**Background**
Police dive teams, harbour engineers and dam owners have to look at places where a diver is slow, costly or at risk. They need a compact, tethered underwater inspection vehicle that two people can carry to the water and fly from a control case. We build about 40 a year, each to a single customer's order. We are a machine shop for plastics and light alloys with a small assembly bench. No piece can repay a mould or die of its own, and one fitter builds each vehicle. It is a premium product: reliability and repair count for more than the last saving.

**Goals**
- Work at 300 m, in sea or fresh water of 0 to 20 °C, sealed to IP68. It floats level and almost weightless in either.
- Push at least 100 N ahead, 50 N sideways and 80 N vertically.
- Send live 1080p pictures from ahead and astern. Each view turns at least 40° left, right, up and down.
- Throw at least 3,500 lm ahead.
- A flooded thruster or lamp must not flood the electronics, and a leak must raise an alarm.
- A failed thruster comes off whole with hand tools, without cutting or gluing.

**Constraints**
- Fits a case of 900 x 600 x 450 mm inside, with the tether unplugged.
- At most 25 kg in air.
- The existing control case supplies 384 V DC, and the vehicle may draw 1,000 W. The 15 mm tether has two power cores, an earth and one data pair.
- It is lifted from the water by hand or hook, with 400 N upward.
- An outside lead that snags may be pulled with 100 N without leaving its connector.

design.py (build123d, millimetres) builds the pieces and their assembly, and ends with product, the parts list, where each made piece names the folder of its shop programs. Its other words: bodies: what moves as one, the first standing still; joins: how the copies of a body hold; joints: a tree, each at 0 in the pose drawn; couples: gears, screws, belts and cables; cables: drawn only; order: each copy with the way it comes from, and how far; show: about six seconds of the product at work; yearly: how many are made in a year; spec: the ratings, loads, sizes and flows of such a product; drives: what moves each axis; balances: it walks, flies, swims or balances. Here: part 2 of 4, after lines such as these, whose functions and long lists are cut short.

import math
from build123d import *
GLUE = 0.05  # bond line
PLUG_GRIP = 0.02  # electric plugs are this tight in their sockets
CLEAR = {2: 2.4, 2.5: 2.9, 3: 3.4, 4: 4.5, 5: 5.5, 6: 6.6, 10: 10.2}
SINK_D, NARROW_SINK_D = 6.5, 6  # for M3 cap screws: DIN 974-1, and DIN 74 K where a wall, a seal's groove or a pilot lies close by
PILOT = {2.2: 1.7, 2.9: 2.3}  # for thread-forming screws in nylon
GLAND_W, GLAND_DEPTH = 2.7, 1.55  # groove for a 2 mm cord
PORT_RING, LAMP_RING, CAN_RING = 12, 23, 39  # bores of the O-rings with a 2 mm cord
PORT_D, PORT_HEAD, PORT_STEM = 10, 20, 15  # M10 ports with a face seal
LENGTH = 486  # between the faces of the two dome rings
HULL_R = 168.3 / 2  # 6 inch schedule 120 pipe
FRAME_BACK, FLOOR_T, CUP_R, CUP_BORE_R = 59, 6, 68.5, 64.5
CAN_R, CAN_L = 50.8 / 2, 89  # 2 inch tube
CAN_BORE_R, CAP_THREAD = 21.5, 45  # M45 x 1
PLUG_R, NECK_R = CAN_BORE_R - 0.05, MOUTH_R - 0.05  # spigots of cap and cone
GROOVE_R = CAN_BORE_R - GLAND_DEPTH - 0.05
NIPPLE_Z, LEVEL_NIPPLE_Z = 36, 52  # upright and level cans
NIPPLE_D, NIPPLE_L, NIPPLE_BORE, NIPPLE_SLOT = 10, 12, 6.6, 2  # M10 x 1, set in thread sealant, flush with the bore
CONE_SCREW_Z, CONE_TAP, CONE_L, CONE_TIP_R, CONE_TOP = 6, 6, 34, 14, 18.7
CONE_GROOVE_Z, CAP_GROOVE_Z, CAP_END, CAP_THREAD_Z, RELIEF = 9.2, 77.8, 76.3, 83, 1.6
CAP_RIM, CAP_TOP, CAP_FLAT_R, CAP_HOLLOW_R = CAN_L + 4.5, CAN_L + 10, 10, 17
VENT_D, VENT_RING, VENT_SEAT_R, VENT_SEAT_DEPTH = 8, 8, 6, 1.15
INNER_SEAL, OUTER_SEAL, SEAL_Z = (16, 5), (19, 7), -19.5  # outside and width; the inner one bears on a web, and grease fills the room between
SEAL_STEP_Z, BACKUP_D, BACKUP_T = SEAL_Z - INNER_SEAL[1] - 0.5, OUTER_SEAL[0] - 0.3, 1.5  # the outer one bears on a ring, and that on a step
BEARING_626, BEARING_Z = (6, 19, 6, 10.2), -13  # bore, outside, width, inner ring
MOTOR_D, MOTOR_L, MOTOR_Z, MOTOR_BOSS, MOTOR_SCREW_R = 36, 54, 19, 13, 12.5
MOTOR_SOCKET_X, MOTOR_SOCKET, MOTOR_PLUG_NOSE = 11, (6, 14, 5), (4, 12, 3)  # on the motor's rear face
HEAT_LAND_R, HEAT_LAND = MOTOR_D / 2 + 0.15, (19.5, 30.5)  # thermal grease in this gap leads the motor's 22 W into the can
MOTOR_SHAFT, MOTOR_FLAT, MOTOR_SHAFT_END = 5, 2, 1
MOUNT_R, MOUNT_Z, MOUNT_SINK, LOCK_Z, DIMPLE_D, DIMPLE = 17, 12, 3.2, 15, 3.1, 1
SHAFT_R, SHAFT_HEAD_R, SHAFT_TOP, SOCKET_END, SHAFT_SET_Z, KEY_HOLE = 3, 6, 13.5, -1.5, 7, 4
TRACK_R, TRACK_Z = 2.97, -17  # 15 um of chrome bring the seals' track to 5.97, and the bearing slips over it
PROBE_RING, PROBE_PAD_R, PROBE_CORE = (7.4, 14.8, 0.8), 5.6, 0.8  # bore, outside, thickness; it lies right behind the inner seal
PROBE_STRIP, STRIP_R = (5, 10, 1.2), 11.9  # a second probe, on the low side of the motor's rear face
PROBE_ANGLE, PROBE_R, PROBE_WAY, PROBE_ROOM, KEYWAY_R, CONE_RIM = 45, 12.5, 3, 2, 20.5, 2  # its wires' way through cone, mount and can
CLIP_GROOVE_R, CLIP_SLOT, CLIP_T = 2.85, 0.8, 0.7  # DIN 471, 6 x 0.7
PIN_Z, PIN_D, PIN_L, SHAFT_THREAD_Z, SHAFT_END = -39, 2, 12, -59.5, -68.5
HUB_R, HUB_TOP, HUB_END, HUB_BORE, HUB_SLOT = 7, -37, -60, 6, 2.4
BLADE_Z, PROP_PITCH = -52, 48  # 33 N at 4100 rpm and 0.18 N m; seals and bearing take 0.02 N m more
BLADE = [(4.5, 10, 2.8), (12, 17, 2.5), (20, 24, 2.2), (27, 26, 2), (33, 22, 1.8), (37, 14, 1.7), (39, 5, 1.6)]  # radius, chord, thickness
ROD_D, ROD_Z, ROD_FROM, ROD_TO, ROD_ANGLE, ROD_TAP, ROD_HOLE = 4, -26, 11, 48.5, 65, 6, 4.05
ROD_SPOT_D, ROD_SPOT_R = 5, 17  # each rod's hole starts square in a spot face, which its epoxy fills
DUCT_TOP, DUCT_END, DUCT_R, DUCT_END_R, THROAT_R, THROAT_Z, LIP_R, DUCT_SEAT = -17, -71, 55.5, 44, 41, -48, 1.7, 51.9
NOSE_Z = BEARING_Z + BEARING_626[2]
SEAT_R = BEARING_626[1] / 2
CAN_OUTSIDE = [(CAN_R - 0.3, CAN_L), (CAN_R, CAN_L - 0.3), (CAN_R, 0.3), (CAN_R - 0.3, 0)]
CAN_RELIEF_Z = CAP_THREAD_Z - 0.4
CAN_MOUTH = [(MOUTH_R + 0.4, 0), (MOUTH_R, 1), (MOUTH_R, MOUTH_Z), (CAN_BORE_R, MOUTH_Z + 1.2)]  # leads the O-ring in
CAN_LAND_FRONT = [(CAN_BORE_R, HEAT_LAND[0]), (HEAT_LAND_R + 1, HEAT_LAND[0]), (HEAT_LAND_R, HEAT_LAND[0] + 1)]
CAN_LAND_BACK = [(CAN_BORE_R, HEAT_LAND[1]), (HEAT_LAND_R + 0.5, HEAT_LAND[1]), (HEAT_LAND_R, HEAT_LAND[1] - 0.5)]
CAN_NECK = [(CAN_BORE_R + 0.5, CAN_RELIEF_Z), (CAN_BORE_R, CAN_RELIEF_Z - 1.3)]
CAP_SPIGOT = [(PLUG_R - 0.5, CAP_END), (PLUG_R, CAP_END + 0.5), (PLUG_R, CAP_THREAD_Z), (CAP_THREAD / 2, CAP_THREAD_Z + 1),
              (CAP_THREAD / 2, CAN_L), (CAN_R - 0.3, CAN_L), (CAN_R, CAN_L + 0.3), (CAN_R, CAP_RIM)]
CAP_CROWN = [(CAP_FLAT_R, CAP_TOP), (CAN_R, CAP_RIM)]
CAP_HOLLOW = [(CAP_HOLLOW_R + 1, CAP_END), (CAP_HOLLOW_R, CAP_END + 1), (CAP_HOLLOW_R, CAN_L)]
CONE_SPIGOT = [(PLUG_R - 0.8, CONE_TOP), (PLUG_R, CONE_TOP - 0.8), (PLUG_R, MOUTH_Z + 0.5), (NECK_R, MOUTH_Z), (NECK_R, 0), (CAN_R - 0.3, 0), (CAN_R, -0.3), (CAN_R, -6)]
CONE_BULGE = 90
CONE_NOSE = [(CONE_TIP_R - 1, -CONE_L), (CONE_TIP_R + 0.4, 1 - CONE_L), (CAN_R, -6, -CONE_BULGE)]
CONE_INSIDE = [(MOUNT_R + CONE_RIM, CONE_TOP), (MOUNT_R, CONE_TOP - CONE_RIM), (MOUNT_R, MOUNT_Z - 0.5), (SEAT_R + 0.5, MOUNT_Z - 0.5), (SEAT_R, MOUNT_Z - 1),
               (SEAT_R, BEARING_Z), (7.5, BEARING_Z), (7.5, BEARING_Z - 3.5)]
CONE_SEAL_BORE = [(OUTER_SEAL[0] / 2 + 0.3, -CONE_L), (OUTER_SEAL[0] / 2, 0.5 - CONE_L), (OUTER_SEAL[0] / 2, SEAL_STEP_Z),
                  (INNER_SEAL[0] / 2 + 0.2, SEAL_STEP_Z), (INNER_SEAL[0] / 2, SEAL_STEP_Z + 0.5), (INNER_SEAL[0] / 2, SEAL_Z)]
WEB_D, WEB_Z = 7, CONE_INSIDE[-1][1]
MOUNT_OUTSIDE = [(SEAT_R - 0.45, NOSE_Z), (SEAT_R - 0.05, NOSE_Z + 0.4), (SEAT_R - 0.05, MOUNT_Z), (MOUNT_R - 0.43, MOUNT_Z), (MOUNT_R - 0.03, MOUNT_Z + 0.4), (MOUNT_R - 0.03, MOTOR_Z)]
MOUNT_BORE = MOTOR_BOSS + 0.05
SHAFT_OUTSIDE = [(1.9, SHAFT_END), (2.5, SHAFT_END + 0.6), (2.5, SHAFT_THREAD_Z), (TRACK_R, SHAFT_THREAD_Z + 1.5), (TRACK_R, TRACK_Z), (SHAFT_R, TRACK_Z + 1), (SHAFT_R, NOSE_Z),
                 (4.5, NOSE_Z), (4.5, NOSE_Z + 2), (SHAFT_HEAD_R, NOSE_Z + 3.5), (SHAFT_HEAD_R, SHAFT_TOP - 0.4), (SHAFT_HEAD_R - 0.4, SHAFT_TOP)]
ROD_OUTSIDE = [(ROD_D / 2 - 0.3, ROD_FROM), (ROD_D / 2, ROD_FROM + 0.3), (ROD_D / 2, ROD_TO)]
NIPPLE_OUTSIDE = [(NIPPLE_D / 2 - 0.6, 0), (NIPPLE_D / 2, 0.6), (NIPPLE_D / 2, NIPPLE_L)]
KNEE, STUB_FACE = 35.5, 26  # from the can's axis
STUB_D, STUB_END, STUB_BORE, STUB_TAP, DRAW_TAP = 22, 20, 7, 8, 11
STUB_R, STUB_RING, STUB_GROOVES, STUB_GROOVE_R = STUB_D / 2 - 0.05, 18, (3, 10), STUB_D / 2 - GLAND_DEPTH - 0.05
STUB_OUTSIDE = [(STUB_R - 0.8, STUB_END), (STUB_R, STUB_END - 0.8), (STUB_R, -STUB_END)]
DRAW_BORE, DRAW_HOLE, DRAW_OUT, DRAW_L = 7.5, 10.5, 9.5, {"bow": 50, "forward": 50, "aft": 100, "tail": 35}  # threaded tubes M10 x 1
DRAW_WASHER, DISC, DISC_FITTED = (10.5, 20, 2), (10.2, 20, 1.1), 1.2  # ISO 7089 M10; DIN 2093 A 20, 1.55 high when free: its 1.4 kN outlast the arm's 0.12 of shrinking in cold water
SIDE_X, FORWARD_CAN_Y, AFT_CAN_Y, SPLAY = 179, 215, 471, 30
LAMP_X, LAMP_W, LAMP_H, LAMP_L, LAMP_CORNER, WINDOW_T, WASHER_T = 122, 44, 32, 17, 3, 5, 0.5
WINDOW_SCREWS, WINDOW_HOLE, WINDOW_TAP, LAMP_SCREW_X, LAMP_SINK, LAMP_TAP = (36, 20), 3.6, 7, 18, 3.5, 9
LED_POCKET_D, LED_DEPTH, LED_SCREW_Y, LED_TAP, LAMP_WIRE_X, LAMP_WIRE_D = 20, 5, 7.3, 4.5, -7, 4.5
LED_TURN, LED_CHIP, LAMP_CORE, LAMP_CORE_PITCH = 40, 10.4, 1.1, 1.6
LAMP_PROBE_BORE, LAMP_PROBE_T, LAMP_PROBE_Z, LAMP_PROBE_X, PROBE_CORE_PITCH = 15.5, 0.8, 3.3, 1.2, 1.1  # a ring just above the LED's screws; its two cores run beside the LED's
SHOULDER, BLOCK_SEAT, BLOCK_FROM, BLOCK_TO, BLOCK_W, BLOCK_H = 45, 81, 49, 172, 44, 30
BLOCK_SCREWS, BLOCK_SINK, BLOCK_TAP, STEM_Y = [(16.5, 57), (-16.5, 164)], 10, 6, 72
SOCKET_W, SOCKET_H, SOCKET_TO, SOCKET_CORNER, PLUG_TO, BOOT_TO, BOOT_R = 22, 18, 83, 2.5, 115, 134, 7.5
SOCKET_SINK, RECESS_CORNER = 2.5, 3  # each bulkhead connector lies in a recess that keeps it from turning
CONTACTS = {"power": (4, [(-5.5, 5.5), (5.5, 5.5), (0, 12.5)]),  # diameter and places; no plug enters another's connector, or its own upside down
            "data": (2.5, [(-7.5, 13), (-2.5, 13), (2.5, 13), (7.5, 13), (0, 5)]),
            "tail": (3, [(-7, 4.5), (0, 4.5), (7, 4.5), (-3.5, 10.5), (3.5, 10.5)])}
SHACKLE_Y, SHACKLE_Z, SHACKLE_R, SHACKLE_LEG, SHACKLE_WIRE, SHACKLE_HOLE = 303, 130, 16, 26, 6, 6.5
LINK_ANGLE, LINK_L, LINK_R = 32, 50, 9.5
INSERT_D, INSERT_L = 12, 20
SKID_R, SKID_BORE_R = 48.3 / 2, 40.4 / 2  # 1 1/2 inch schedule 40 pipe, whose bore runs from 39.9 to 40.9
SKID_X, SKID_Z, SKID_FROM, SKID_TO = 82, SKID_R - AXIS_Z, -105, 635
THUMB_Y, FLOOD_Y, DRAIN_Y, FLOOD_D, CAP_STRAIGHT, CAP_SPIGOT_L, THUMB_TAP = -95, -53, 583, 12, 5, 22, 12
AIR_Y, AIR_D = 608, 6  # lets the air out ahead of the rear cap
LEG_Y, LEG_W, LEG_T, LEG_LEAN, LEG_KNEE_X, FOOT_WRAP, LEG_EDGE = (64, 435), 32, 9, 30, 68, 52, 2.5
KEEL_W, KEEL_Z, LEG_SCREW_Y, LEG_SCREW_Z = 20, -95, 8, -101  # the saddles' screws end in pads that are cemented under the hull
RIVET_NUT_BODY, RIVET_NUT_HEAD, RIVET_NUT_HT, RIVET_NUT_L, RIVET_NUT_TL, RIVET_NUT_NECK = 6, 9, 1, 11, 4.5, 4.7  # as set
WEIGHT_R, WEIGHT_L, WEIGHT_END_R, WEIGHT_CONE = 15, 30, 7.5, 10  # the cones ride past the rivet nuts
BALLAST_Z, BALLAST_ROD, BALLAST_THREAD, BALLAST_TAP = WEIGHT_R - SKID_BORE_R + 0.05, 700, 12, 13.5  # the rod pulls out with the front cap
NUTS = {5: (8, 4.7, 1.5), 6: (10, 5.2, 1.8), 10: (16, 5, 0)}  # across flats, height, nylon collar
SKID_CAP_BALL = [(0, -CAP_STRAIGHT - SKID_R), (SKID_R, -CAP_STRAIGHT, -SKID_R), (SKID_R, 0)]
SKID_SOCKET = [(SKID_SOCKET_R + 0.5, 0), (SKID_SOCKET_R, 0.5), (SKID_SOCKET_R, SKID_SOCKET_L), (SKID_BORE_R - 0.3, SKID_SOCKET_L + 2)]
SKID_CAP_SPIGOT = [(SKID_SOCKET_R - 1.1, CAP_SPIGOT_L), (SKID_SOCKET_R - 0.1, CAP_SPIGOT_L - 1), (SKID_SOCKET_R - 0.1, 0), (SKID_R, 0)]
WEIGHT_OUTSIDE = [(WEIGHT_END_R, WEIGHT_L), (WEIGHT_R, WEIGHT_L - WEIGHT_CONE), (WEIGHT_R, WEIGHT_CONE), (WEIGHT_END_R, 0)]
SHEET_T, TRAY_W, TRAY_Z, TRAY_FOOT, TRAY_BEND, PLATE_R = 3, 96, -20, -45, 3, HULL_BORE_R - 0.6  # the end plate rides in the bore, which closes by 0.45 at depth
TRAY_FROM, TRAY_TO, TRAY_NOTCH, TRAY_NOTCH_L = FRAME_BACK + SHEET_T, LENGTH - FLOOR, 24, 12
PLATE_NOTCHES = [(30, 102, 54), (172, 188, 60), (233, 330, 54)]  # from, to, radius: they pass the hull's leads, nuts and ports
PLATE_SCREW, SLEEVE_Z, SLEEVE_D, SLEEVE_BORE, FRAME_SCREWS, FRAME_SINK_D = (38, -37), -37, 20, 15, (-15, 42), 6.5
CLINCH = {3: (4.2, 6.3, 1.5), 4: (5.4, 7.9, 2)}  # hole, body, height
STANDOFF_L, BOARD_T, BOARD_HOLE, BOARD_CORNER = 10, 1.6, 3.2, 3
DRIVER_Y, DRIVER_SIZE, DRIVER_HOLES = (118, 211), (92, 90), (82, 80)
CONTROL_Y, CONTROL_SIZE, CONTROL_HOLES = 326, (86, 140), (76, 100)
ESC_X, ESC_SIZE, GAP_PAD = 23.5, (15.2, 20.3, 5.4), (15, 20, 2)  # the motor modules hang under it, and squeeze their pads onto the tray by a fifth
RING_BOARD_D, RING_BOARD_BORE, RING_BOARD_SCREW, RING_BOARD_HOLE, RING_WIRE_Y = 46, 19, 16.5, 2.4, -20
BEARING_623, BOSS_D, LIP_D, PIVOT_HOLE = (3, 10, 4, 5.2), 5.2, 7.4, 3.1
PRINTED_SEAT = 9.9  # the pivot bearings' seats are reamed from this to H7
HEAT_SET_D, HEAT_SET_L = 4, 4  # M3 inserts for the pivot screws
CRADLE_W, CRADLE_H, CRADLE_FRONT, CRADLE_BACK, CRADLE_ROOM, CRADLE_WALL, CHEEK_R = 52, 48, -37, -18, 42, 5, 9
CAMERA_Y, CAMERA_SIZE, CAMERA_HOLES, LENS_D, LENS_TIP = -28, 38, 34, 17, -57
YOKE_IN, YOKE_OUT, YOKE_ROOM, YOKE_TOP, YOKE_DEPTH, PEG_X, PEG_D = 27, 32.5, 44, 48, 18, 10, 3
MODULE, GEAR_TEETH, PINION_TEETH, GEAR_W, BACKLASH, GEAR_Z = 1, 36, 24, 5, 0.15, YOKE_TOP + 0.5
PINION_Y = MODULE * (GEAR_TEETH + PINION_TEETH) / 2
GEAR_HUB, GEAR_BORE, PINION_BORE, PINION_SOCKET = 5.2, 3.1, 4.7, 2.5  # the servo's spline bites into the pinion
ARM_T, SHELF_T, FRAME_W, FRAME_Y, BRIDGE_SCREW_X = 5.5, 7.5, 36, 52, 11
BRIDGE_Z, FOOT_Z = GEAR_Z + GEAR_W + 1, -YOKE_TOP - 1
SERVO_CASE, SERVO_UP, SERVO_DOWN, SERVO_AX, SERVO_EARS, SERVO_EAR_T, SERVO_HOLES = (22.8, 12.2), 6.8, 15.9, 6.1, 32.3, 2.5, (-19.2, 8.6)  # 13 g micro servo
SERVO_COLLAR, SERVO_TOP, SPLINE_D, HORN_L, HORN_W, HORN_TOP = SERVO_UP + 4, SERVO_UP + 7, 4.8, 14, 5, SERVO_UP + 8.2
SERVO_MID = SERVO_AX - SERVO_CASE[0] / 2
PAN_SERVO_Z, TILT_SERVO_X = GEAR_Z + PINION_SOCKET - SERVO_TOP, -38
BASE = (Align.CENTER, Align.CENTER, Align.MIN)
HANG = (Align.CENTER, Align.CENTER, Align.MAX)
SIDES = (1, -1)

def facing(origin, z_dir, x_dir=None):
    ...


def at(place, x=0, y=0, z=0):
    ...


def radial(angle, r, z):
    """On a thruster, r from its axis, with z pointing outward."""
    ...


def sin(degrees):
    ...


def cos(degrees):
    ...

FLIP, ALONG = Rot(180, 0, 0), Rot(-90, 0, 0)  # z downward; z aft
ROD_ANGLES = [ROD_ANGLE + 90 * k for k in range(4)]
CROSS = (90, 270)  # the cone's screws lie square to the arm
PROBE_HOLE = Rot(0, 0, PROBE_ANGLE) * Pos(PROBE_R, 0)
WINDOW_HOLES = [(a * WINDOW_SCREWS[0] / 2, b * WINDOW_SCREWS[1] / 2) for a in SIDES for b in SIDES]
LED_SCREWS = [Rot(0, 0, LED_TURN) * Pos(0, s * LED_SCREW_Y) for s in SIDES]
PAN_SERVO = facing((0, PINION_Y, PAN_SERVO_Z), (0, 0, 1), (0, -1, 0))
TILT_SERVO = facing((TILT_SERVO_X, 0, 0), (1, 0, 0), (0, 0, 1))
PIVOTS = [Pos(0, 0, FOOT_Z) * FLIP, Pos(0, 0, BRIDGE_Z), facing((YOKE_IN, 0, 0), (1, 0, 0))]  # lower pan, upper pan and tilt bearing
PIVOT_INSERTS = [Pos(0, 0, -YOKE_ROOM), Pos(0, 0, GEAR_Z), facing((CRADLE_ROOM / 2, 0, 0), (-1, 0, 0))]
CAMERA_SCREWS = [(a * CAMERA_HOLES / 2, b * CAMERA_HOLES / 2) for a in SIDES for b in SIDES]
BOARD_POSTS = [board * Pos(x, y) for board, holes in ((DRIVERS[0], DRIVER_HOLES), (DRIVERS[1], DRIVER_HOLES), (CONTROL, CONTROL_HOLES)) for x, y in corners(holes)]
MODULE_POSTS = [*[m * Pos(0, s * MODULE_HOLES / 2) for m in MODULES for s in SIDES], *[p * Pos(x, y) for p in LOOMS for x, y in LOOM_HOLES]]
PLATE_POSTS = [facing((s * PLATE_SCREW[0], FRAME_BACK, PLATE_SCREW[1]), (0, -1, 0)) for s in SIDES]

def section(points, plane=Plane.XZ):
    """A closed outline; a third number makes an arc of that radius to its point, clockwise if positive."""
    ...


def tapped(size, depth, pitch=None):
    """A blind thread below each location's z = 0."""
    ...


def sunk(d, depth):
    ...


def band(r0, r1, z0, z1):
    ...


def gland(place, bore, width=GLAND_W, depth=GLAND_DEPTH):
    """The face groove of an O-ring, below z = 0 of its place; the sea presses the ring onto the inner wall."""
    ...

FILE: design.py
def make_lamp_body():
    with BuildPart() as body:
        extrude(lamp_outline(), LAMP_L)
        gland(Pos(0, 0, LAMP_L), LAMP_RING)
        gland(FLIP, LAMP_RING)
        with Locations((0, 0, LAMP_L)):
            sunk(LED_POCKET_D, LED_DEPTH)
            with Locations((LAMP_WIRE_X, 0)):
                sunk(LAMP_WIRE_D, LAMP_L)
            with Locations(*WINDOW_HOLES):
                tapped(3, WINDOW_TAP)
            with GridLocations(2 * LAMP_SCREW_X, 0, 2, 1):
                CounterBoreHole(CLEAR[3] / 2, NARROW_SINK_D / 2, LAMP_SINK)
        with Locations(*[Pos(0, 0, LAMP_L - LED_DEPTH) * p for p in LED_SCREWS]):
            tapped(2, LED_TAP)
    return body.part


def lamp_outline():
    with BuildSketch() as outline:
        Rectangle(LAMP_W, LAMP_H)
        chamfer(outline.vertices(), LAMP_CORNER)
    return outline.sketch


def make_lamp_probe():
    """A ring finds water on whichever side is low; its tab takes the wires."""
    with BuildPart() as probe:
        with BuildSketch():
            Circle(LED_POCKET_D / 2 - GLUE)
            Circle(LAMP_PROBE_BORE / 2, mode=Mode.SUBTRACT)
            with Locations((LAMP_WIRE_X, 0)):
                Rectangle(4, 3)
        extrude(amount=LAMP_PROBE_T)
    return probe.part


def make_lamp_window():
    with BuildPart() as window:
        extrude(lamp_outline(), WINDOW_T)
        with Locations(*WINDOW_HOLES):
            Hole(WINDOW_HOLE / 2)
    return window.part


# ================================================================ skids
def leg_outline():
    """A band that passes under the keel pad, bears on the hull beside it, leans out to each skid and wraps its top."""
    top, slope = SKID_Z + SKID_R + LEG_T, math.tan(math.radians(LEG_LEAN))

    def root(knee, r):  # where the leg, rising from its knee, meets a circle about the hull's axis
        along = knee[0] * sin(LEG_LEAN) - knee[1] * cos(LEG_LEAN)
        run = along - math.sqrt(along**2 - knee[0] ** 2 - knee[1] ** 2 + r**2)
        return knee[0] - run * sin(LEG_LEAN), knee[1] + run * cos(LEG_LEAN)

    knee, heel = (LEG_KNEE_X, top), (LEG_KNEE_X - LEG_T / cos(LEG_LEAN) + LEG_T * slope, top - LEG_T)
    toe = [(SKID_X + r * sin(FOOT_WRAP), SKID_Z + r * cos(FOOT_WRAP)) for r in (SKID_R + LEG_T, SKID_R)]
    cheek, under = KEEL_W / 2 + 0.3, KEEL_Z - LEG_T
    crotch, belly = root(heel, HULL_R + LEG_T), (KEEL_W / 2, under)
    with BuildSketch(Plane.XZ) as outline:
        add(section([(0, KEEL_Z), (cheek, KEEL_Z), (cheek, -math.sqrt(HULL_R**2 - cheek**2)), (*root(knee, HULL_R), -HULL_R), knee, (SKID_X, top), (*toe[0], SKID_R + LEG_T), toe[1],
                     (SKID_X, top - LEG_T, -SKID_R), heel, crotch, belly, (0, under)], Plane.XY))
        for point, radius in ((knee, 10), (heel, 10 + LEG_T), (crotch, 4), (belly, 10)):
            fillet(outline.vertices().sort_by_distance(point)[0], radius)
        mirror(about=Plane.YZ)
    return outline.sketch


def make_skid_saddle():
    with BuildPart() as saddle:
        extrude(leg_outline(), LEG_W / 2, both=True)
        rims = [e for side in saddle.faces().filter_by(Axis.Y) for e in side.edges()]
        fillet([e for e in rims if e.center().Z < KEEL_Z - 1 or abs(e.center().X) > KEEL_W / 2 + 1 and math.hypot(e.center().X, e.center().Z) > HULL_R + 1], LEG_EDGE)
        with Locations(*[Pos(0, s * LEG_SCREW_Y, LEG_SCREW_Z) for s in SIDES]):
            sunk(9.2, LEG_T)
            Cylinder(CLEAR[5] / 2, LEG_T, align=BASE, mode=Mode.SUBTRACT)
        with Locations(*[(s * SKID_X, 0, SKID_Z + SKID_R + LEG_T) for s in SIDES]):
            CounterSinkHole(CLEAR[4] / 2, 4.5, LEG_T + 1, counter_sink_angle=90)
            with Locations((0, 0, RIVET_NUT_HT - LEG_T)):
                sunk(RIVET_NUT_HEAD + 0.6, 3)
    return saddle.part


SKID_HOLES = [(THUMB_Y, CLEAR[4], 1), (FLOOD_Y, FLOOD_D, 1), *[(y, RIVET_NUT_BODY, 1) for y in LEG_Y], (AIR_Y, AIR_D, 1),  # y, diameter, top or underside
              (sum(LEG_Y) / 2, FLOOD_D, -1), (DRAIN_Y, FLOOD_D, -1)]


def make_skid():
    with BuildPart() as skid:
        with BuildSketch(Plane.XZ.offset(-SKID_FROM)):
            Circle(SKID_R)
            Circle(SKID_BORE_R, mode=Mode.SUBTRACT)
        extrude(amount=SKID_FROM - SKID_TO)
        for end, inward in ((SKID_FROM, 1), (SKID_TO, -1)):
            revolve(section([(r, end + inward * y) for r, y in ((0, 0), *SKID_SOCKET, (0, SKID_SOCKET[-1][1]))], Plane.XY), Axis.Y, mode=Mode.SUBTRACT)
        for y, d, side in SKID_HOLES:
            with Locations(facing((0, y, side * SKID_R), (0, 0, side))):
                sunk(d, SKID_R)
    return skid.part


def make_skid_cap():
    with BuildPart() as cap:
        revolve(section([*SKID_CAP_BALL, *SKID_CAP_SPIGOT[-2::-1], (0, CAP_SPIGOT_L)]), Axis.Z)
        with Locations(radial(-90, SKID_CAP_SPIGOT[1][0], THUMB_Y - SKID_FROM)):
            tapped(4, THUMB_TAP)
        with Locations((0, -BALLAST_Z, CAP_SPIGOT_L)):
            tapped(6, BALLAST_TAP)
    return cap.part


def make_trim_weight():
    with BuildPart() as weight:
        revolve(section([(0, WEIGHT_L), *WEIGHT_OUTSIDE, (0, 0)]), Axis.Z)
        Hole(CLEAR[6] / 2)
    return weight.part


# ================================================================ thruster
def motor_can(nipple_z):
    with BuildPart() as can:
        thread = CAP_THREAD / 2
        revolve(section([*CAN_OUTSIDE, *CAN_MOUTH, *CAN_LAND_FRONT, *CAN_LAND_BACK[::-1], *CAN_NECK[::-1], (thread, CAN_RELIEF_Z), (thread, CAN_L)]), Axis.Z)
        revolve(section(band(CAN_BORE_R, thread + 0.1, CAN_RELIEF_Z, CAN_RELIEF_Z + RELIEF)), Axis.Z, mode=Mode.SUBTRACT)
        with Locations(*[radial(a, CAN_R, CONE_SCREW_Z) for a in CROSS]):
            sunk(CLEAR[3], 6)
        with Locations(radial(180, CAN_R, nipple_z)):
            sunk(NIPPLE_D, 6)
        with Locations(Rot(0, 0, PROBE_ANGLE) * Pos(KEYWAY_R / 2, 0, HEAT_LAND[0])):
            Box(KEYWAY_R, PROBE_WAY, HEAT_LAND[1] - HEAT_LAND[0], align=BASE, mode=Mode.SUBTRACT)
    return can.part


def make_can():
    return motor_can(NIPPLE_Z)


def make_level_can():
    return motor_can(LEVEL_NIPPLE_Z)


def make_nipple():
    """Screwed into the can by its slot; the stub is screwed onto its other half."""
    with BuildPart() as nipple:
        revolve(section([*NIPPLE_OUTSIDE, (NIPPLE_BORE / 2, NIPPLE_L), (NIPPLE_BORE / 2, 0)]), Axis.Z)
        with Locations((0, 0, NIPPLE_L)):
            Box(NIPPLE_D + 2, NIPPLE_SLOT, NIPPLE_SLOT, align=HANG, mode=Mode.SUBTRACT)
    return nipple.part


def stub_face(splay):
    """The face toward the can, with z pointing at the can's axis."""
    return Rot(0, 180 - splay, 0) * Pos(0, 0, KNEE - STUB_FACE)


def thruster_stub(splay):
    """Clocked on its nipple in a jig, then filled with epoxy round the lead: a flooded can leaves the hull dry."""
    with BuildPart() as stub:
        revolve(section([(0, STUB_END), *STUB_OUTSIDE, (0, -STUB_END)]), Axis.Z)
        split(bisect_by=Plane(stub_face(splay)), keep=Keep.BOTTOM)
        for z in STUB_GROOVES:
            revolve(section(band(STUB_GROOVE_R, STUB_D, z, z + GLAND_W)), Axis.Z, mode=Mode.SUBTRACT)
        with Locations((0, 0, STUB_END)):
            tapped(NIPPLE_D, DRAW_TAP, 1)
            sunk(STUB_BORE, STUB_END + STUB_BORE / 2)
        with Locations(stub_face(splay)):
            tapped(NIPPLE_D, STUB_TAP, 1)
    return stub.part


def make_straight_stub():
    return thruster_stub(0)


def make_angled_stub():
    return thruster_stub(SPLAY)


CAP_RELIEF_R = CAP_THREAD / 2 - 0.75


def make_can_cap():
    with BuildPart() as cap:
        revolve(section([*CAP_SPIGOT, CAP_CROWN[0], (0, CAP_TOP), (0, CAN_L), *CAP_HOLLOW[::-1]]), Axis.Z)
        revolve(section(band(GROOVE_R, CAN_R, CAP_GROOVE_Z, CAP_GROOVE_Z + GLAND_W)), Axis.Z, mode=Mode.SUBTRACT)
        revolve(section(band(CAP_RELIEF_R, CAN_R, CAN_L - RELIEF, CAN_L)), Axis.Z, mode=Mode.SUBTRACT)
        with Locations((0, 0, CAP_TOP)):
            CounterBoreHole(VENT_D / 2, VENT_SEAT_R, VENT_SEAT_DEPTH)
    return cap.part

def make_cone():
    with BuildPart() as cone:
        revolve(section([*CONE_SPIGOT, (*CONE_NOSE[1], CONE_BULGE), CONE_NOSE[0], *CONE_SEAL_BORE, (WEB_D / 2, SEAL_Z), (WEB_D / 2, WEB_Z), *CONE_INSIDE[::-1]]), Axis.Z)
        revolve(section(band(GROOVE_R, CAN_R, CONE_GROOVE_Z, CONE_GROOVE_Z + GLAND_W)), Axis.Z, mode=Mode.SUBTRACT)
        revolve(section(band(WEB_D / 2, PROBE_R, WEB_Z, WEB_Z + PROBE_ROOM)), Axis.Z, mode=Mode.SUBTRACT)
        with Locations(PROBE_HOLE * Pos(0, 0, MOUNT_Z)):
            sunk(PROBE_WAY, MOUNT_Z - WEB_Z)
        with Locations(*[radial(a, NECK_R, CONE_SCREW_Z) for a in CROSS]):
            tapped(3, CONE_TAP)
        with Locations(*[radial(a, PLUG_R, LOCK_Z) for a in CROSS]):
            sunk(3, 6)
        with Locations(*[radial(a, CAN_R, ROD_Z) for a in ROD_ANGLES]):
            CounterBoreHole(ROD_HOLE / 2, ROD_SPOT_D / 2, CAN_R - ROD_SPOT_R, CAN_R - ROD_FROM)
    return cone.part


def make_backup_ring():
    return tube(WEB_D, BACKUP_D, BACKUP_T)


def make_probe_ring():
    return tube(*PROBE_RING)


def make_motor_mount():
    """Its nose holds the bearing's outer ring on the cone's shoulder."""
    with BuildPart() as mount:
        revolve(section([*MOUNT_OUTSIDE, (MOUNT_BORE / 2, MOTOR_Z), (MOUNT_BORE / 2, NOSE_Z)]), Axis.Z)
        with Locations(*[Pos(s * MOTOR_SCREW_R, 0, MOUNT_Z) * FLIP for s in SIDES]):
            sunk(CLEAR[3], MOTOR_Z - MOUNT_Z)
            sunk(NARROW_SINK_D, MOUNT_SINK)
        with BuildSketch(Plane.XY.offset(MOUNT_Z)):  # for the probe ring's wires
            with Locations(PROBE_HOLE):
                SlotCenterPoint((MOUNT_R - PROBE_R, 0), (0, 0), PROBE_WAY)
        extrude(amount=MOTOR_Z - MOUNT_Z, mode=Mode.SUBTRACT)
        with Locations(radial(90, SEAT_R, SHAFT_SET_Z)):
            sunk(KEY_HOLE, 5)
        with Locations(*[radial(a, MOUNT_R - DIMPLE, LOCK_Z) for a in CROSS]):
            Cylinder(DIMPLE_D / 2, 2, align=BASE, mode=Mode.SUBTRACT)
            Cone(0, DIMPLE_D / 2, 0.3 * DIMPLE_D, align=HANG, mode=Mode.SUBTRACT)
    return mount.part


def make_propeller_shaft():
    with BuildPart() as shaft:
        revolve(section([(0, SHAFT_END), *SHAFT_OUTSIDE, (0, SHAFT_TOP)]), Axis.Z)
        revolve(section(band(CLIP_GROOVE_R, SHAFT_HEAD_R, BEARING_Z - CLIP_SLOT, BEARING_Z)), Axis.Z, mode=Mode.SUBTRACT)
        with Locations((0, 0, SHAFT_TOP)):
            sunk(MOTOR_SHAFT, SHAFT_TOP - SOCKET_END)
        with Locations(radial(90, SHAFT_HEAD_R, SHAFT_SET_Z)):
            sunk(3, SHAFT_HEAD_R)
        with Locations(radial(0, 0, PIN_Z)):
            Cylinder(PIN_D / 2, PIN_L, mode=Mode.SUBTRACT)
    return shaft.part


def blade_angle(r):
    return math.degrees(math.atan(PROP_PITCH / (2 * math.pi * r)))


def propeller(hand, bored=True):
    with BuildPart() as screw:
        for r, chord, thickness in BLADE:
            with BuildSketch(Plane.YZ.offset(r)):
                with Locations((0, BLADE_Z)):
                    SlotOverall(chord, thickness, rotation=hand * blade_angle(r))
        blade = loft()
        add(blade.rotate(Axis.Z, 180))
        revolve(section([(0, HUB_TOP), (HUB_R - 1, HUB_TOP), (HUB_R, HUB_TOP - 1), (HUB_R, HUB_END + 1.5), (HUB_R - 1.5, HUB_END), (0, HUB_END)]), Axis.Z)
        with BuildSketch(Plane.YZ):  # takes the drive pin
            with Locations((0, HUB_TOP)):
                SlotOverall(2 * (HUB_TOP - PIN_Z) + PIN_D, HUB_SLOT, rotation=90)
        extrude(amount=HUB_R + 1, both=True, mode=Mode.SUBTRACT)
        if bored:
            Hole(HUB_BORE / 2)
    return screw.part


def make_right_propeller():
    return propeller(1)


def make_left_propeller():
    return propeller(-1)


def make_duct_rod():
    with BuildPart() as rod:
        revolve(section([(0, ROD_FROM), *ROD_OUTSIDE, (0, ROD_TO)]), Axis.Z)
        with Locations((0, 0, ROD_TO)):
            tapped(2.5, ROD_TAP)
    return rod.part


def make_duct():
    lip = DUCT_TOP - LIP_R
    with BuildPart() as duct:
        revolve(section([(THROAT_R + 0.5, DUCT_END), (DUCT_END_R - 0.5, DUCT_END), (DUCT_END_R + 0.1, DUCT_END + 0.6), (DUCT_R, lip), (DUCT_R - 2 * LIP_R, lip, -LIP_R),
                         (THROAT_R, THROAT_Z, -75), (THROAT_R, DUCT_END + 0.5)]), Axis.Z)
        with Locations(*[radial(a, ROD_TO, ROD_Z) for a in ROD_ANGLES]):
            sunk(ROD_D + 0.5, 6)
            with Locations((-5, 0, 0)):
                Box(10, ROD_D + 0.5, 6, align=HANG, mode=Mode.SUBTRACT)  # the rod slides to its seat
            Cylinder(CLEAR[2.5] / 2, 10, align=BASE, mode=Mode.SUBTRACT)
            with Locations((0, 0, DUCT_SEAT - ROD_TO)):
                Cylinder(2.8, 10, align=BASE, mode=Mode.SUBTRACT)
    return duct.part


# ================================================================ tray
TRAY_HOLES = [(*at(p)[:2], CLINCH[3][0]) for p in (*BOARD_POSTS, *MODULE_POSTS)]
PLATE_HOLES = [*[(s * PLATE_SCREW[0], PLATE_SCREW[1], CLEAR[4]) for s in SIDES], *[(0, z, CLEAR[3]) for z in FRAME_SCREWS], (0, SLEEVE_Z, SLEEVE_D)]


def make_tray():
    outer = TRAY_BEND + SHEET_T
    front, back = TRAY_FROM, TRAY_TO
    with BuildPart() as tray:
        extrude(section([(front, TRAY_FOOT), (front, TRAY_Z - outer), (front + outer, TRAY_Z, outer), (back - outer, TRAY_Z), (back, TRAY_Z - outer, outer), (back, TRAY_FOOT),
                         (back - SHEET_T, TRAY_FOOT), (back - SHEET_T, TRAY_Z - outer), (back - outer, TRAY_Z - SHEET_T, -TRAY_BEND), (front + outer, TRAY_Z - SHEET_T),
                         (front + SHEET_T, TRAY_Z - outer, -TRAY_BEND), (front + SHEET_T, TRAY_FOOT)], Plane.YZ), TRAY_W / 2, both=True)
        fillet(tray.edges().filter_by(Axis.Y).group_by(Axis.Z)[0], BOARD_CORNER)
        with BuildSketch(Plane.XY.offset(TRAY_Z)):  # the camera heads' wires pass between the flanges' halves
            with Locations((0, front), (0, back)):
                RectangleRounded(TRAY_NOTCH, 2 * TRAY_NOTCH_L, BOARD_CORNER)
        extrude(amount=TRAY_FOOT - TRAY_Z, mode=Mode.SUBTRACT)
        for x, y, d in TRAY_HOLES:
            with Locations((x, y, TRAY_Z)):
                sunk(d, SHEET_T)
        with Locations(*PLATE_POSTS):
            sunk(CLINCH[4][0], LENGTH)
    return tray.part


def plate_outline():
    with BuildSketch() as outline:
        Circle(PLATE_R)
        for start, end, r in PLATE_NOTCHES:
            first, last = ([(k * sin(a), k * cos(a)) for k in (r, 2 * PLATE_R)] for a in (start, end))
            add(section([*first, *last[::-1], (*first[0], -r)], Plane.XY), mode=Mode.SUBTRACT)
        fillet(outline.vertices(), 2)
    return outline.sketch


def make_end_plate():
    with BuildPart() as plate:
        extrude(plate_outline(), SHEET_T)
        for x, y, d in PLATE_HOLES:
            with Locations((x, y, SHEET_T)):
                sunk(d, SHEET_T)
    return plate.part


def bare_board(size, holes):
    with BuildPart() as board:
        with BuildSketch():
            RectangleRounded(*size, BOARD_CORNER)
            with GridLocations(*holes, 2, 2):
                Circle(BOARD_HOLE / 2, mode=Mode.SUBTRACT)
        extrude(amount=BOARD_T)
    return board.part


def make_driver_board():
    return bare_board(DRIVER_SIZE, DRIVER_HOLES)


def make_control_board():
    return bare_board(CONTROL_SIZE, CONTROL_HOLES)


def make_led_ring():
    with BuildPart() as board:
        with BuildSketch():
            Circle(RING_BOARD_D / 2)
            Circle(RING_BOARD_BORE / 2, mode=Mode.SUBTRACT)
            with GridLocations(2 * RING_BOARD_SCREW, 0, 2, 1):
                Circle(RING_BOARD_HOLE / 2, mode=Mode.SUBTRACT)
        extrude(amount=BOARD_T)
    return board.part


# ================================================================ camera head
def bearing_seat(place):
    with Locations(place):
        Cylinder(PRINTED_SEAT / 2, BEARING_623[2], align=BASE, mode=Mode.SUBTRACT)
        Cylinder(LIP_D / 2, ARM_T + 1, align=BASE, mode=Mode.SUBTRACT)
    with Locations(place * Pos(0, 0, BEARING_623[2])):
        Cone(PRINTED_SEAT / 2, 0, 0.3 * PRINTED_SEAT, align=BASE, mode=Mode.SUBTRACT)


def servo_seat(place, depth):
    """The window for a servo's case and the pilots for its ears, to each side of the ears' underside."""
    with Locations(place):
        with Locations((SERVO_MID, 0)):
            Box(SERVO_CASE[0] + 0.5, SERVO_CASE[1] + 0.5, 2 * depth, mode=Mode.SUBTRACT)
        with Locations(*[(x, 0) for x in SERVO_HOLES]):
            Cylinder(PILOT[2.2] / 2, 2 * depth, mode=Mode.SUBTRACT)


def pivot_arm():
    with BuildSketch() as plan:
        Circle(YOKE_DEPTH / 2)
        Polygon((YOKE_DEPTH / 2, 0), (FRAME_W / 2, FRAME_Y), (FRAME_W / 2, FRAME_BACK), (-FRAME_W / 2, FRAME_BACK), (-FRAME_W / 2, FRAME_Y), (-YOKE_DEPTH / 2, 0), align=None)
    return plan.sketch


def make_camera_frame():
    with BuildPart() as frame:
        extrude(Pos(0, 0, FOOT_Z) * pivot_arm(), -ARM_T)
        with Locations((0, (FRAME_Y + FRAME_BACK) / 2, FOOT_Z)):
            Box(FRAME_W, FRAME_BACK - FRAME_Y, BRIDGE_Z - FOOT_Z, align=BASE)
        with BuildSketch(Plane.XY.offset(PAN_SERVO_Z)):  # shelf for the pan servo
            with Locations((0, FRAME_Y)):
                Rectangle(YOKE_DEPTH, FRAME_Y - PINION_Y + SERVO_HOLES[1] + 3, align=(Align.CENTER, Align.MAX))
        extrude(amount=-SHELF_T)
        fillet(frame.edges().filter_by(Axis.X).filter_by(lambda e: abs(e.center().Y - FRAME_Y) + abs(e.center().Z - FOOT_Z) < 0.1), 4)
        servo_seat(PAN_SERVO, SHELF_T)
        bearing_seat(PIVOTS[0])
        with Locations(facing((0, FRAME_BACK, 0), (0, 1, 0), (0, 0, 1))):
            with Locations((SLEEVE_Z, 0)):  # locates the frame, and guards the wires from the plate's edge
                Cylinder(SLEEVE_D / 2 - 0.2, FLOOR_T + 1, align=BASE)
                Cylinder(SLEEVE_BORE / 2, 2 * (FRAME_BACK - FRAME_Y), mode=Mode.SUBTRACT)
            with Locations(*[(z, 0) for z in FRAME_SCREWS]):
                sunk(PILOT[2.9], FRAME_BACK - FRAME_Y)
        with Locations(*[(s * BRIDGE_SCREW_X, (FRAME_Y + FRAME_BACK) / 2, BRIDGE_Z) for s in SIDES]):
            sunk(PILOT[2.9], 9)
    return frame.part


def make_pivot_bridge():
    with BuildPart() as bridge:
        extrude(Pos(0, 0, BRIDGE_Z) * pivot_arm(), ARM_T)
        bearing_seat(PIVOTS[1])
        with Locations((0, PINION_Y, BRIDGE_Z + ARM_T)):
            sunk(6, ARM_T)  # room for the pinion's screw
        with Locations(*[(s * BRIDGE_SCREW_X, (FRAME_Y + FRAME_BACK) / 2, BRIDGE_Z + ARM_T) for s in SIDES]):
            sunk(CLEAR[3], ARM_T)
    return bridge.part


def make_pan_yoke():
    with BuildPart() as yoke:
        with BuildSketch(Plane.XZ) as hoop:
            Rectangle(2 * YOKE_OUT, 2 * YOKE_TOP)
            chamfer(hoop.vertices(), 5)
            RectangleRounded(2 * YOKE_IN, 2 * YOKE_ROOM, 2.5, mode=Mode.SUBTRACT)
        extrude(amount=YOKE_DEPTH / 2, both=True)
        with Locations(TILT_SERVO * Pos(SERVO_MID, 0, SERVO_EAR_T)):  # pad under the tilt servo's ears
            Box(SERVO_EARS + 2, YOKE_DEPTH, -TILT_SERVO_X - SERVO_EAR_T - YOKE_OUT, align=BASE)
        with Locations((0, 0, YOKE_TOP)):
            Cylinder(YOKE_DEPTH / 2 - 1, GEAR_Z - YOKE_TOP, align=BASE)
            with Locations((PEG_X, 0)):
                Cylinder(PEG_D / 2 - 0.1, 4, align=BASE)  # keys the gear
        with Locations((0, 0, FOOT_Z)):
            Cylinder(BOSS_D / 2, -YOKE_TOP - FOOT_Z, align=BASE)
        Hole(PIVOT_HOLE / 2)
        with Locations(PIVOT_INSERTS[0]):
            sunk(HEAT_SET_D, HEAT_SET_L)
        with Locations(PIVOT_INSERTS[1]):
            sunk(HEAT_SET_D, GEAR_Z - YOKE_ROOM)
        servo_seat(TILT_SERVO, -TILT_SERVO_X - YOKE_IN)
        bearing_seat(PIVOTS[2])
    return yoke.part


def make_camera_cradle():
    front = facing((0, CRADLE_FRONT, 0), (0, -1, 0), (1, 0, 0))
    with BuildPart() as cradle:
        with BuildSketch(Plane(front)) as box:
            Rectangle(CRADLE_W, CRADLE_H)
            chamfer(box.vertices(), 3)
        extrude(amount=CRADLE_FRONT - CRADLE_BACK)
        with BuildSketch(Plane.YZ):  # cheeks
            Circle(CHEEK_R)
            Polygon((0, CHEEK_R), (CRADLE_BACK, 16), (CRADLE_BACK, -HORN_L - 4), (CHEEK_R - 3, -HORN_L - 4), (CHEEK_R, 0), align=None)
        extrude(amount=CRADLE_W / 2, both=True)
        with Locations(front * Pos(0, 0, -CRADLE_WALL)):
            with Locations((0, 0, CRADLE_FRONT + CRADLE_WALL - CAMERA_Y)):
                Box(CRADLE_ROOM, CRADLE_ROOM, 50, align=HANG, mode=Mode.SUBTRACT)
            for size in ((CRADLE_ROOM, CAMERA_HOLES - 7), (CAMERA_HOLES - 7, CRADLE_ROOM)):  # leaves a post in each corner
                Box(*size, 10, align=HANG, mode=Mode.SUBTRACT)
        with Locations(front):
            sunk(LENS_D + 0.6, CRADLE_WALL)
            with GridLocations(2 * RING_BOARD_SCREW, 0, 2, 1):
                sunk(PILOT[2.2], CRADLE_WALL)
            with Locations((0, RING_WIRE_Y)):
                Box(6.4, 2, CRADLE_WALL, align=HANG, mode=Mode.SUBTRACT)  # the LED ring's wires
        with Locations(*[facing((x, CAMERA_Y, z), (0, 1, 0)) for x, z in CAMERA_SCREWS]):
            sunk(PILOT[2.2], 6.5)
        with Locations(PIVOTS[2]):
            Cylinder(BOSS_D / 2, YOKE_IN - CRADLE_W / 2, align=HANG)
            sunk(PIVOT_HOLE, YOKE_IN - CRADLE_ROOM / 2)
        with Locations(PIVOT_INSERTS[2]):
            sunk(HEAT_SET_D, HEAT_SET_L)
        extrude(Plane(TILT_SERVO * Pos(0, 0, HORN_TOP + 0.2)) * horn_outline(0.1), -5, mode=Mode.SUBTRACT)
        with Locations(TILT_SERVO * Pos(0, 0, HORN_TOP)):
            Cylinder(2.5, 5, align=BASE, mode=Mode.SUBTRACT)  # for the horn's screw
    return cradle.part


def gear_outline(teeth):
    """Involute teeth, 20 degrees, one of them on +x."""
    pitch, root, tip = MODULE * teeth / 2, MODULE * (teeth / 2 - 1.25), MODULE * (teeth / 2 + 1)
    base = pitch * cos(20)

    def half(r):
        roll = lambda radius: math.degrees(math.sqrt(max((radius / base) ** 2 - 1, 0)) - math.acos(min(base / radius, 1)))
        return 90 / teeth - math.degrees(BACKLASH / 2 / pitch) + roll(pitch) - roll(r)

    with BuildSketch() as outline:
        with BuildLine():
            for k in range(teeth):
                point = lambda r, side, tooth=k: (r * cos(360 * tooth / teeth + side * half(r)), r * sin(360 * tooth / teeth + side * half(r)))
                ThreePointArc(point(root, -1), point(pitch, -1), point(tip, -1))
                RadiusArc(point(tip, -1), point(tip, 1), -tip)
                ThreePointArc(point(tip, 1), point(pitch, 1), point(root, 1))
                RadiusArc(point(root, 1), point(root, -1, k + 1), -root)
        make_face()
    return outline.sketch


def make_pan_gear():
    with BuildPart() as gear:
        extrude(gear_outline(GEAR_TEETH), GEAR_W)
        Cylinder(GEAR_HUB / 2, BRIDGE_Z - GEAR_Z, align=BASE)
        Hole(GEAR_BORE / 2)
        with Locations((PEG_X, 0)):
            Hole(PEG_D / 2)
    return gear.part


def make_pan_pinion():
    with BuildPart() as pinion:
        extrude(gear_outline(PINION_TEETH), GEAR_W)
        with Locations(FLIP):
            CounterBoreHole(CLEAR[2] / 2, PINION_BORE / 2, PINION_SOCKET)
    return pinion.part


# ================================================================ standard parts
def shank(d, length, start=0):
    return [(d / 2, start), (d / 2, 0.12 * d - length), (0.38 * d, -length), (0, -length)]


def hexagon_socket(flats, top, depth):
    with BuildSketch(Plane.XY.offset(top)) as socket:
        RegularPolygon(flats / 2, 6, major_radius=False)
    extrude(socket.sketch, -depth, mode=Mode.SUBTRACT)


def cap_screw(d, length):
    head, flats = {3: (5.5, 2.5), 4: (7, 3), 5: (8.5, 4), 6: (10, 5)}[d]
    with BuildPart() as screw:
        revolve(section([(0, d), (0.45 * head, d), (head / 2, 0.9 * d), (head / 2, 0), *shank(d, length)]), Axis.Z)
        hexagon_socket(flats, d, 0.55 * d)
    return screw.part


def pan_screw(d, length, tapping=False):
    head, high = {2: (4, 1.6), 2.2: (4.2, 1.83), 2.5: (5, 2.1), 2.9: (5.5, 2.41), 3: (5.6, 2.4)}[d]
    body = [(d / 2, 0), (d / 2, 0.8 * d - length), (0.1 * d, -length), (0, -length)] if tapping else shank(d, length)
    with BuildPart() as screw:
        revolve(section([(0, high), (0.29 * head, high), (head / 2, 0.45 * high, 0.3 * head), (head / 2, 0), *body]), Axis.Z)
        with Locations((0, 0, high)):
            for turn in (0, 90):
                Box(0.52 * head, 0.13 * head, 0.55 * high, rotation=(0, 0, turn), align=HANG, mode=Mode.SUBTRACT)
    return screw.part


def make_float_bolt():
    with BuildPart() as screw:
        revolve(section([(0, 3.3), (2.4, 3.3), (5.25, 0.5, 5.5), (5.25, 0), *shank(6, 35)]), Axis.Z)
        hexagon_socket(4, 3.3, 2.2)
    return screw.part


def make_skid_screw():
    with BuildPart() as screw:
        revolve(section([(0, 0), (4.48, 0), *shank(4, 20, -2.48)]), Axis.Z)
        hexagon_socket(2.5, 0, 1.8)
    return screw.part


def set_screw(d, length):
    with BuildPart() as screw:
        revolve(section([(0, 0), *shank(d, length)]), Axis.Z)
        hexagon_socket(d / 2, 0, 0.39 * length)
    return screw.part


def tube(bore, outside, length):
    with BuildPart() as ring:
        revolve(section(band(bore / 2, outside / 2, 0, length)), Axis.Z)
    return ring.part


def o_ring(bore, cord=2):
    with BuildPart() as ring:
        Torus((bore + cord) / 2, cord / 2)
    return ring.part


def inner_ring(size):
    return tube(size[0], size[3], size[2])


def outer_ring(size):
    r, shield, outside, width = size[3] / 2 + 0.1, 0.37 * size[1], size[1] / 2, size[2]
    with BuildPart() as ring:
        revolve(section([(r, 0.3), (shield, 0.3), (shield, 0), (outside, 0), (outside, width), (shield, width), (shield, width - 0.3), (r, width - 0.3)]), Axis.Z)
    return ring.part


def hexagon_nut(d, nylon=False):
    flats, high, collar = NUTS[d]
    with BuildPart() as nut:
        with BuildSketch():
            RegularPolygon(flats / 2, 6, major_radius=False)
        extrude(amount=high)
        revolve(section([(0, 0), (flats / 2, 0), (0.59 * flats, 0.07 * flats), (0.59 * flats, high - 0.07 * flats), (flats / 2, high), (0, high)]), Axis.Z, mode=Mode.INTERSECT)
        if nylon:
            with Locations((0, 0, high)):
                Cone(0.47 * flats, 0.4 * flats, collar, align=BASE)
        Hole(d / 2)
    return nut.part


def make_ballast_rod():
    with BuildPart() as rod:
        revolve(section([(0, 0), *shank(6, BALLAST_ROD)]), Axis.Z)
    return rod.part


def make_skid_nut():
    """Its neck folds into a bead inside the pipe when it is set"""
    with BuildPart() as nut:
        Cylinder(RIVET_NUT_HEAD / 2, RIVET_NUT_HT, align=BASE)
        Cylinder(RIVET_NUT_BODY / 2, RIVET_NUT_L - RIVET_NUT_HT, align=HANG)
        chamfer(nut.faces().sort_by(Axis.Z)[0].edges(), 0.4)
        with Locations((0, 0, RIVET_NUT_HT)):
            sunk(4, RIVET_NUT_L)
            sunk(RIVET_NUT_NECK, RIVET_NUT_L - RIVET_NUT_TL)
    return nut.part


def make_drive_pin():
    with BuildPart() as pin:
        Cylinder(PIN_D / 2, PIN_L, align=BASE)
        chamfer(pin.edges().filter_by(GeomType.CIRCLE), 0.2)
        Hole(0.3 * PIN_D)
        Box(PIN_D, 0.2, PIN_L, align=(Align.MIN, Align.CENTER, Align.MIN), mode=Mode.SUBTRACT)
    return pin.part


def make_circlip():
    with BuildPart() as clip:
        with BuildSketch():
            with Locations((0, 0.26)):
                Circle(CLIP_GROOVE_R + 1.04)
            with Locations((0, -0.6 * CLIP_GROOVE_R)):
                Rectangle(6.3, 5, align=(Align.CENTER, Align.MAX))
            Circle(CLIP_GROOVE_R + 2.7, mode=Mode.INTERSECT)
            Circle(CLIP_GROOVE_R, mode=Mode.SUBTRACT)
            Rectangle(1.5, 8, align=(Align.CENTER, Align.MAX), mode=Mode.SUBTRACT)
            with Locations((-1.95, -3.9), (1.95, -3.9)):
                Circle(0.6, mode=Mode.SUBTRACT)
        extrude(amount=CLIP_T)
    return clip.part


def shaft_seal(outside, width):
    """Its open side, at +z, faces the water."""
    room = outside / 2 - TRACK_R
    case = [(0.93, 0), (1, 0.1), (1, 0.9), (0.93, 1), (0.76, 1), (0.72, 0.95), (0.72, 0.28)]
    lip = [(0.3, 0.28), (0.25, 0.42), (0.38, 0.62), (0.36, 0.88), (0.23, 0.95), (0, 0.72), (0.205, 0.28), (0.22, 0)]
    with BuildPart() as seal:
        revolve(section([(TRACK_R + a * room, b * width) for a, b in (*case, *lip)]), Axis.Z)
    return seal.part


def clinch_nut(d):
    hole, body, high = CLINCH[d]
    with BuildPart() as nut:
        revolve(section([(d / 2, -0.9), (hole / 2, -0.9), (hole / 2, 0), (body / 2, 0), (body / 2, high), (d / 2, high)]), Axis.Z)
    return nut.part


def make_pivot_insert():
    with BuildPart() as insert:
        Cylinder(HEAT_SET_D / 2, HEAT_SET_L, align=HANG)
        sunk(3, HEAT_SET_L)
    return insert.part


def make_float_insert():
    with BuildPart() as insert:
        Cylinder(INSERT_D / 2, INSERT_L, align=HANG)
        sunk(5, INSERT_L - 4)
    return insert.part


def make_thumb_screw():
    with BuildPart() as screw:
        revolve(section([(0, 6.5), (5.5, 6.5), (6.5, 7.5), (7.4, 7.5), (8, 6.9), (8, 4), (7.5, 3.5), (4, 3), (4, 0), *shank(4, 12)]), Axis.Z)
        with Locations((0, 0, 5.5)):
            with PolarLocations(8.2, 20):
                Cylinder(0.55, 5, mode=Mode.SUBTRACT)
    return screw.part


def make_cap_plug():
    with BuildPart() as plug:
        with BuildSketch():
            RegularPolygon(7, 6, major_radius=False)
        extrude(amount=6.5)
        revolve(section([(0, 0), (7.7, 0), (7.7, 5.5), (6.5, 6.5), (0, 6.5)]), Axis.Z, mode=Mode.INTERSECT)
        revolve(section([(0, 0), *shank(VENT_D, 8)]), Axis.Z)
        hexagon_socket(5, 6.5, 2)
    return plug.part


def port_fitting(bore=0):
    """Round head with spanner flats on an M10 stem; its O-ring lies in the head's underside."""
    with BuildPart() as fitting:
        revolve(section([(0, 8), (PORT_HEAD / 2 - 1, 8), (PORT_HEAD / 2, 7), (PORT_HEAD / 2, 0), *shank(PORT_D, PORT_STEM)]), Axis.Z)
        gland(FLIP, PORT_RING)
        with Locations(*[(s * PORT_HEAD / 2, 0, 3) for s in SIDES]):
            Box(3, PORT_HEAD, 5, align=BASE, mode=Mode.SUBTRACT)
        if bore:
            with Locations((0, 0, 8)):
                sunk(bore, 4)
    return fitting.part


def make_vent_plug():
    return port_fitting()


def make_depth_probe():
    return port_fitting(4)


def draw_tube(arm):
    """It ends at z = DRAW_OUT."""
    with BuildPart() as pipe:
        with Locations((0, 0, DRAW_OUT)):
            Cylinder(NIPPLE_D / 2, DRAW_L[arm], align=HANG)
        chamfer(pipe.edges().filter_by(GeomType.CIRCLE), 0.5)
        Hole(DRAW_BORE / 2)
    return pipe.part


def make_draw_spring():
    """As it is when the nut is tight."""
    bore, outside, thickness = DISC
    with BuildPart() as disc:
        revolve(section([(outside / 2, 0), (outside / 2, thickness), (bore / 2, DISC_FITTED), (bore / 2, DISC_FITTED - thickness)]), Axis.Z)
    return disc.part


def connector_bar(start, end, lift):
    with BuildPart() as bar:
        with Locations((0, (start + end) / 2, lift)):
            Box(SOCKET_W, end - start, SOCKET_H - lift, align=BASE)
        fillet(bar.edges().filter_by(Axis.Y).group_by(Axis.Z)[-1], 3)
    return bar.part


def contacts(kind, length, mode, grip=0):
    d, places = CONTACTS[kind]
    with Locations(*[Pos(x, SOCKET_TO, z) * ALONG for x, z in places]):
        Cylinder((d - grip) / 2, length, align=BASE, mode=mode)


def bulkhead_connector(kind, stem):
    with BuildPart() as body:
        add(connector_bar(BLOCK_FROM + 1, SOCKET_TO, -SOCKET_SINK))
        chamfer(body.faces().sort_by(Axis.Y)[0].edges().filter_by(Axis.Z), SOCKET_CORNER)
        with Locations((0, STEM_Y, -SOCKET_SINK)):
            Cylinder(PORT_D / 2, stem, align=HANG)
        gland(Pos(0, STEM_Y, -SOCKET_SINK) * FLIP, PORT_RING)
        contacts(kind, 14, Mode.ADD)
    return body.part


def wet_plug(kind):
    with BuildPart() as plug:
        add(connector_bar(SOCKET_TO, PLUG_TO, 0.3))
        chamfer(plug.faces().sort_by(Axis.Y)[-1].edges().filter_by(Axis.Z), SOCKET_CORNER)
        with Locations(Pos(0, PLUG_TO, SOCKET_H / 2) * ALONG):
            Cone(BOOT_R, 5.5, BOOT_TO - PLUG_TO, align=BASE)
        contacts(kind, 15, Mode.SUBTRACT, PLUG_GRIP)
    return plug.part


def make_wire_bush():
    with BuildPart() as bush:
        Cylinder(LAMP_WIRE_D / 2 - GLUE, LAMP_L - LED_DEPTH, align=BASE)
        with GridLocations(0, LAMP_CORE_PITCH, 1, 2):
            Hole(LAMP_CORE / 2)  # the potted wires fill these
        with Locations((LAMP_PROBE_X, 0)):
            with GridLocations(0, PROBE_CORE_PITCH, 1, 2):
                Hole(PROBE_CORE / 2)
    return bush.part

def make_shackle():
    with BuildPart() as bow:
        with BuildLine():
            Line((SHACKLE_R, 0), (SHACKLE_R, SHACKLE_LEG))
            ThreePointArc((SHACKLE_R, SHACKLE_LEG), (0, SHACKLE_LEG + SHACKLE_R), (-SHACKLE_R, SHACKLE_LEG))
            Line((-SHACKLE_R, SHACKLE_LEG), (-SHACKLE_R, 0))
        with BuildSketch(Plane.XZ):
            with Locations((SHACKLE_R, 0)):
                Circle(SHACKLE_WIRE / 2)
        sweep()
        with Locations(*[radial(0, s * SHACKLE_R, 0) for s in SIDES]):
            Cylinder(6.5, SHACKLE_WIRE + 0.6)
        with Locations(radial(0, 0, 0)):
            sunk(SHACKLE_WIRE, 2 * SHACKLE_R)
            Cylinder(SHACKLE_WIRE / 2 + 0.1, 2 * SHACKLE_R, align=BASE, mode=Mode.SUBTRACT)
    return bow.part


SHACKLE_SPAN = 2 * SHACKLE_R + SHACKLE_WIRE + 0.6


def make_shackle_pin():
    with BuildPart() as pin:
        revolve(section([(0, 2), (5, 2), (5, 0), *shank(SHACKLE_WIRE, SHACKLE_SPAN)]), Axis.Z)
        with BuildSketch(Plane.YZ):
            with Locations((0, 6)):
                Circle(5.5)
                Circle(1.5, mode=Mode.SUBTRACT)
        extrude(amount=1.5, both=True)
    return pin.part


def make_quick_link():
    with BuildPart() as link:
        with BuildSketch(Plane.YZ, mode=Mode.PRIVATE) as oval:
            with Locations((LINK_L / 2, 0)):
                SlotOverall(LINK_L, 2 * LINK_R)
        with BuildSketch(Plane.XZ.offset(-LINK_L / 2)):
            with Locations((0, LINK_R)):
                Circle(SHACKLE_WIRE / 2)
        sweep(path=oval.sketch.faces()[0].outer_wire())
        with BuildSketch(Plane.XZ.offset(-LINK_L / 2)):  # the screw gate
            with Locations((0, LINK_R)):
                RegularPolygon(5, 6, major_radius=False)
        extrude(amount=9, both=True)
    return link.part


# ================================================================ bought units
def keyed_nose(width, height, grip=0):
    """Two cut corners let a plug in one way round only."""
    with BuildSketch() as nose:
        Rectangle(width + grip, height + grip)
        chamfer(nose.vertices().group_by(Axis.X)[-1], min(width, height) / 4)
    return nose.sketch


def make_motor_plug():
    with BuildPart() as plug:
        Box(*MOTOR_SOCKET, align=BASE)
        extrude(keyed_nose(*MOTOR_PLUG_NOSE[:2], PLUG_GRIP), -MOTOR_PLUG_NOSE[2])
    return plug.part


def make_motor_stator():
    with BuildPart() as stator:
        Cylinder(MOTOR_D / 2, MOTOR_L, align=HANG)
        fillet(stator.edges().filter_by(GeomType.CIRCLE), 0.9)
        Cylinder(MOTOR_BOSS / 2, 4.5, align=BASE)
        Cylinder(MOTOR_SHAFT / 2 + 0.02, 11, mode=Mode.SUBTRACT)
        with Locations((0, 0, -MOTOR_L)):
            Cylinder(MOTOR_BOSS / 2, 3, align=HANG)  # rear bearing
            with Locations((MOTOR_SOCKET_X, 0)):
                Box(*MOTOR_SOCKET, align=HANG)
        extrude(Pos(MOTOR_SOCKET_X, 0, -MOTOR_L - MOTOR_SOCKET[2]) * keyed_nose(*MOTOR_PLUG_NOSE[:2]), MOTOR_PLUG_NOSE[2], mode=Mode.SUBTRACT)
        with GridLocations(2 * MOTOR_SCREW_R, 0, 2, 1):
            sunk(3, 6)
    return stator.part


def make_motor_rotor():
    end = MOTOR_Z - MOTOR_SHAFT_END
    with BuildPart() as rotor:
        revolve(section([(0, -5.4), (MOTOR_SHAFT / 2 - 0.01, -5.4), (MOTOR_SHAFT / 2 - 0.01, end - 0.3), (MOTOR_SHAFT / 2 - 0.3, end), (0, end)]), Axis.Z)
        with Locations((0, -MOTOR_FLAT, end)):
            Box(MOTOR_SHAFT, 2, 11, align=(Align.CENTER, Align.MAX, Align.MAX), mode=Mode.SUBTRACT)
    return rotor.part


def slab(size):
    with BuildPart() as block:
        Box(*size, align=BASE)
    return block.part


def make_leak_probe():
    return slab(PROBE_STRIP)


def make_gap_pad():
    return slab(GAP_PAD)


def make_motor_module():
    """It stands on two rows of pins; its transistors lie under the plate on its top."""
    width, length, high = ESC_SIZE
    with BuildPart() as module:
        with GridLocations(width - 2.5, 0, 2, 1):
            Box(2.5, length, 2.5, align=BASE)
        with Locations((0, 0, high)):
            Box(width, length, high - 2.5, align=HANG)
    return module.part


def make_lamp_led():
    with BuildPart() as led:
        with BuildSketch():
            Circle(LED_POCKET_D / 2 - 0.25)
            with Locations(*LED_SCREWS):
                Circle(1.1, mode=Mode.SUBTRACT)
        extrude(amount=1.5)
        Box(LED_CHIP, LED_CHIP, 2.3, rotation=(0, 0, LED_TURN), align=BASE)
        Cylinder(4.4, 2.8, align=BASE)
        with BuildSketch():
            with Locations((LAMP_WIRE_X - 2, 0)):
                SlotOverall(LAMP_WIRE_D + 4, LAMP_WIRE_D)
        extrude(amount=LED_DEPTH, mode=Mode.SUBTRACT)
    return led.part


def make_camera():
    """The lens points along +z from the board's front face."""
    tip = CAMERA_Y - LENS_TIP
    with BuildPart() as camera:
        with BuildSketch():
            RectangleRounded(CAMERA_SIZE + 0.5, CAMERA_SIZE + 0.5, 2)
            with Locations(*CAMERA_SCREWS):
                Circle(CLEAR[2] / 2, mode=Mode.SUBTRACT)
        extrude(amount=-BOARD_T)
        Box(26, 26, 10, align=HANG)  # processor board and socket
        revolve(section([(0, 0), (LENS_D / 2, 0), (LENS_D / 2, 17), (6, 17), (6, 21), (7.5, 21), (7.5, tip - 0.6), (6.9, tip), (5.5, tip), (4, tip - 1.5), (0, tip - 0.7, -10)]), Axis.Z)
    return camera.part
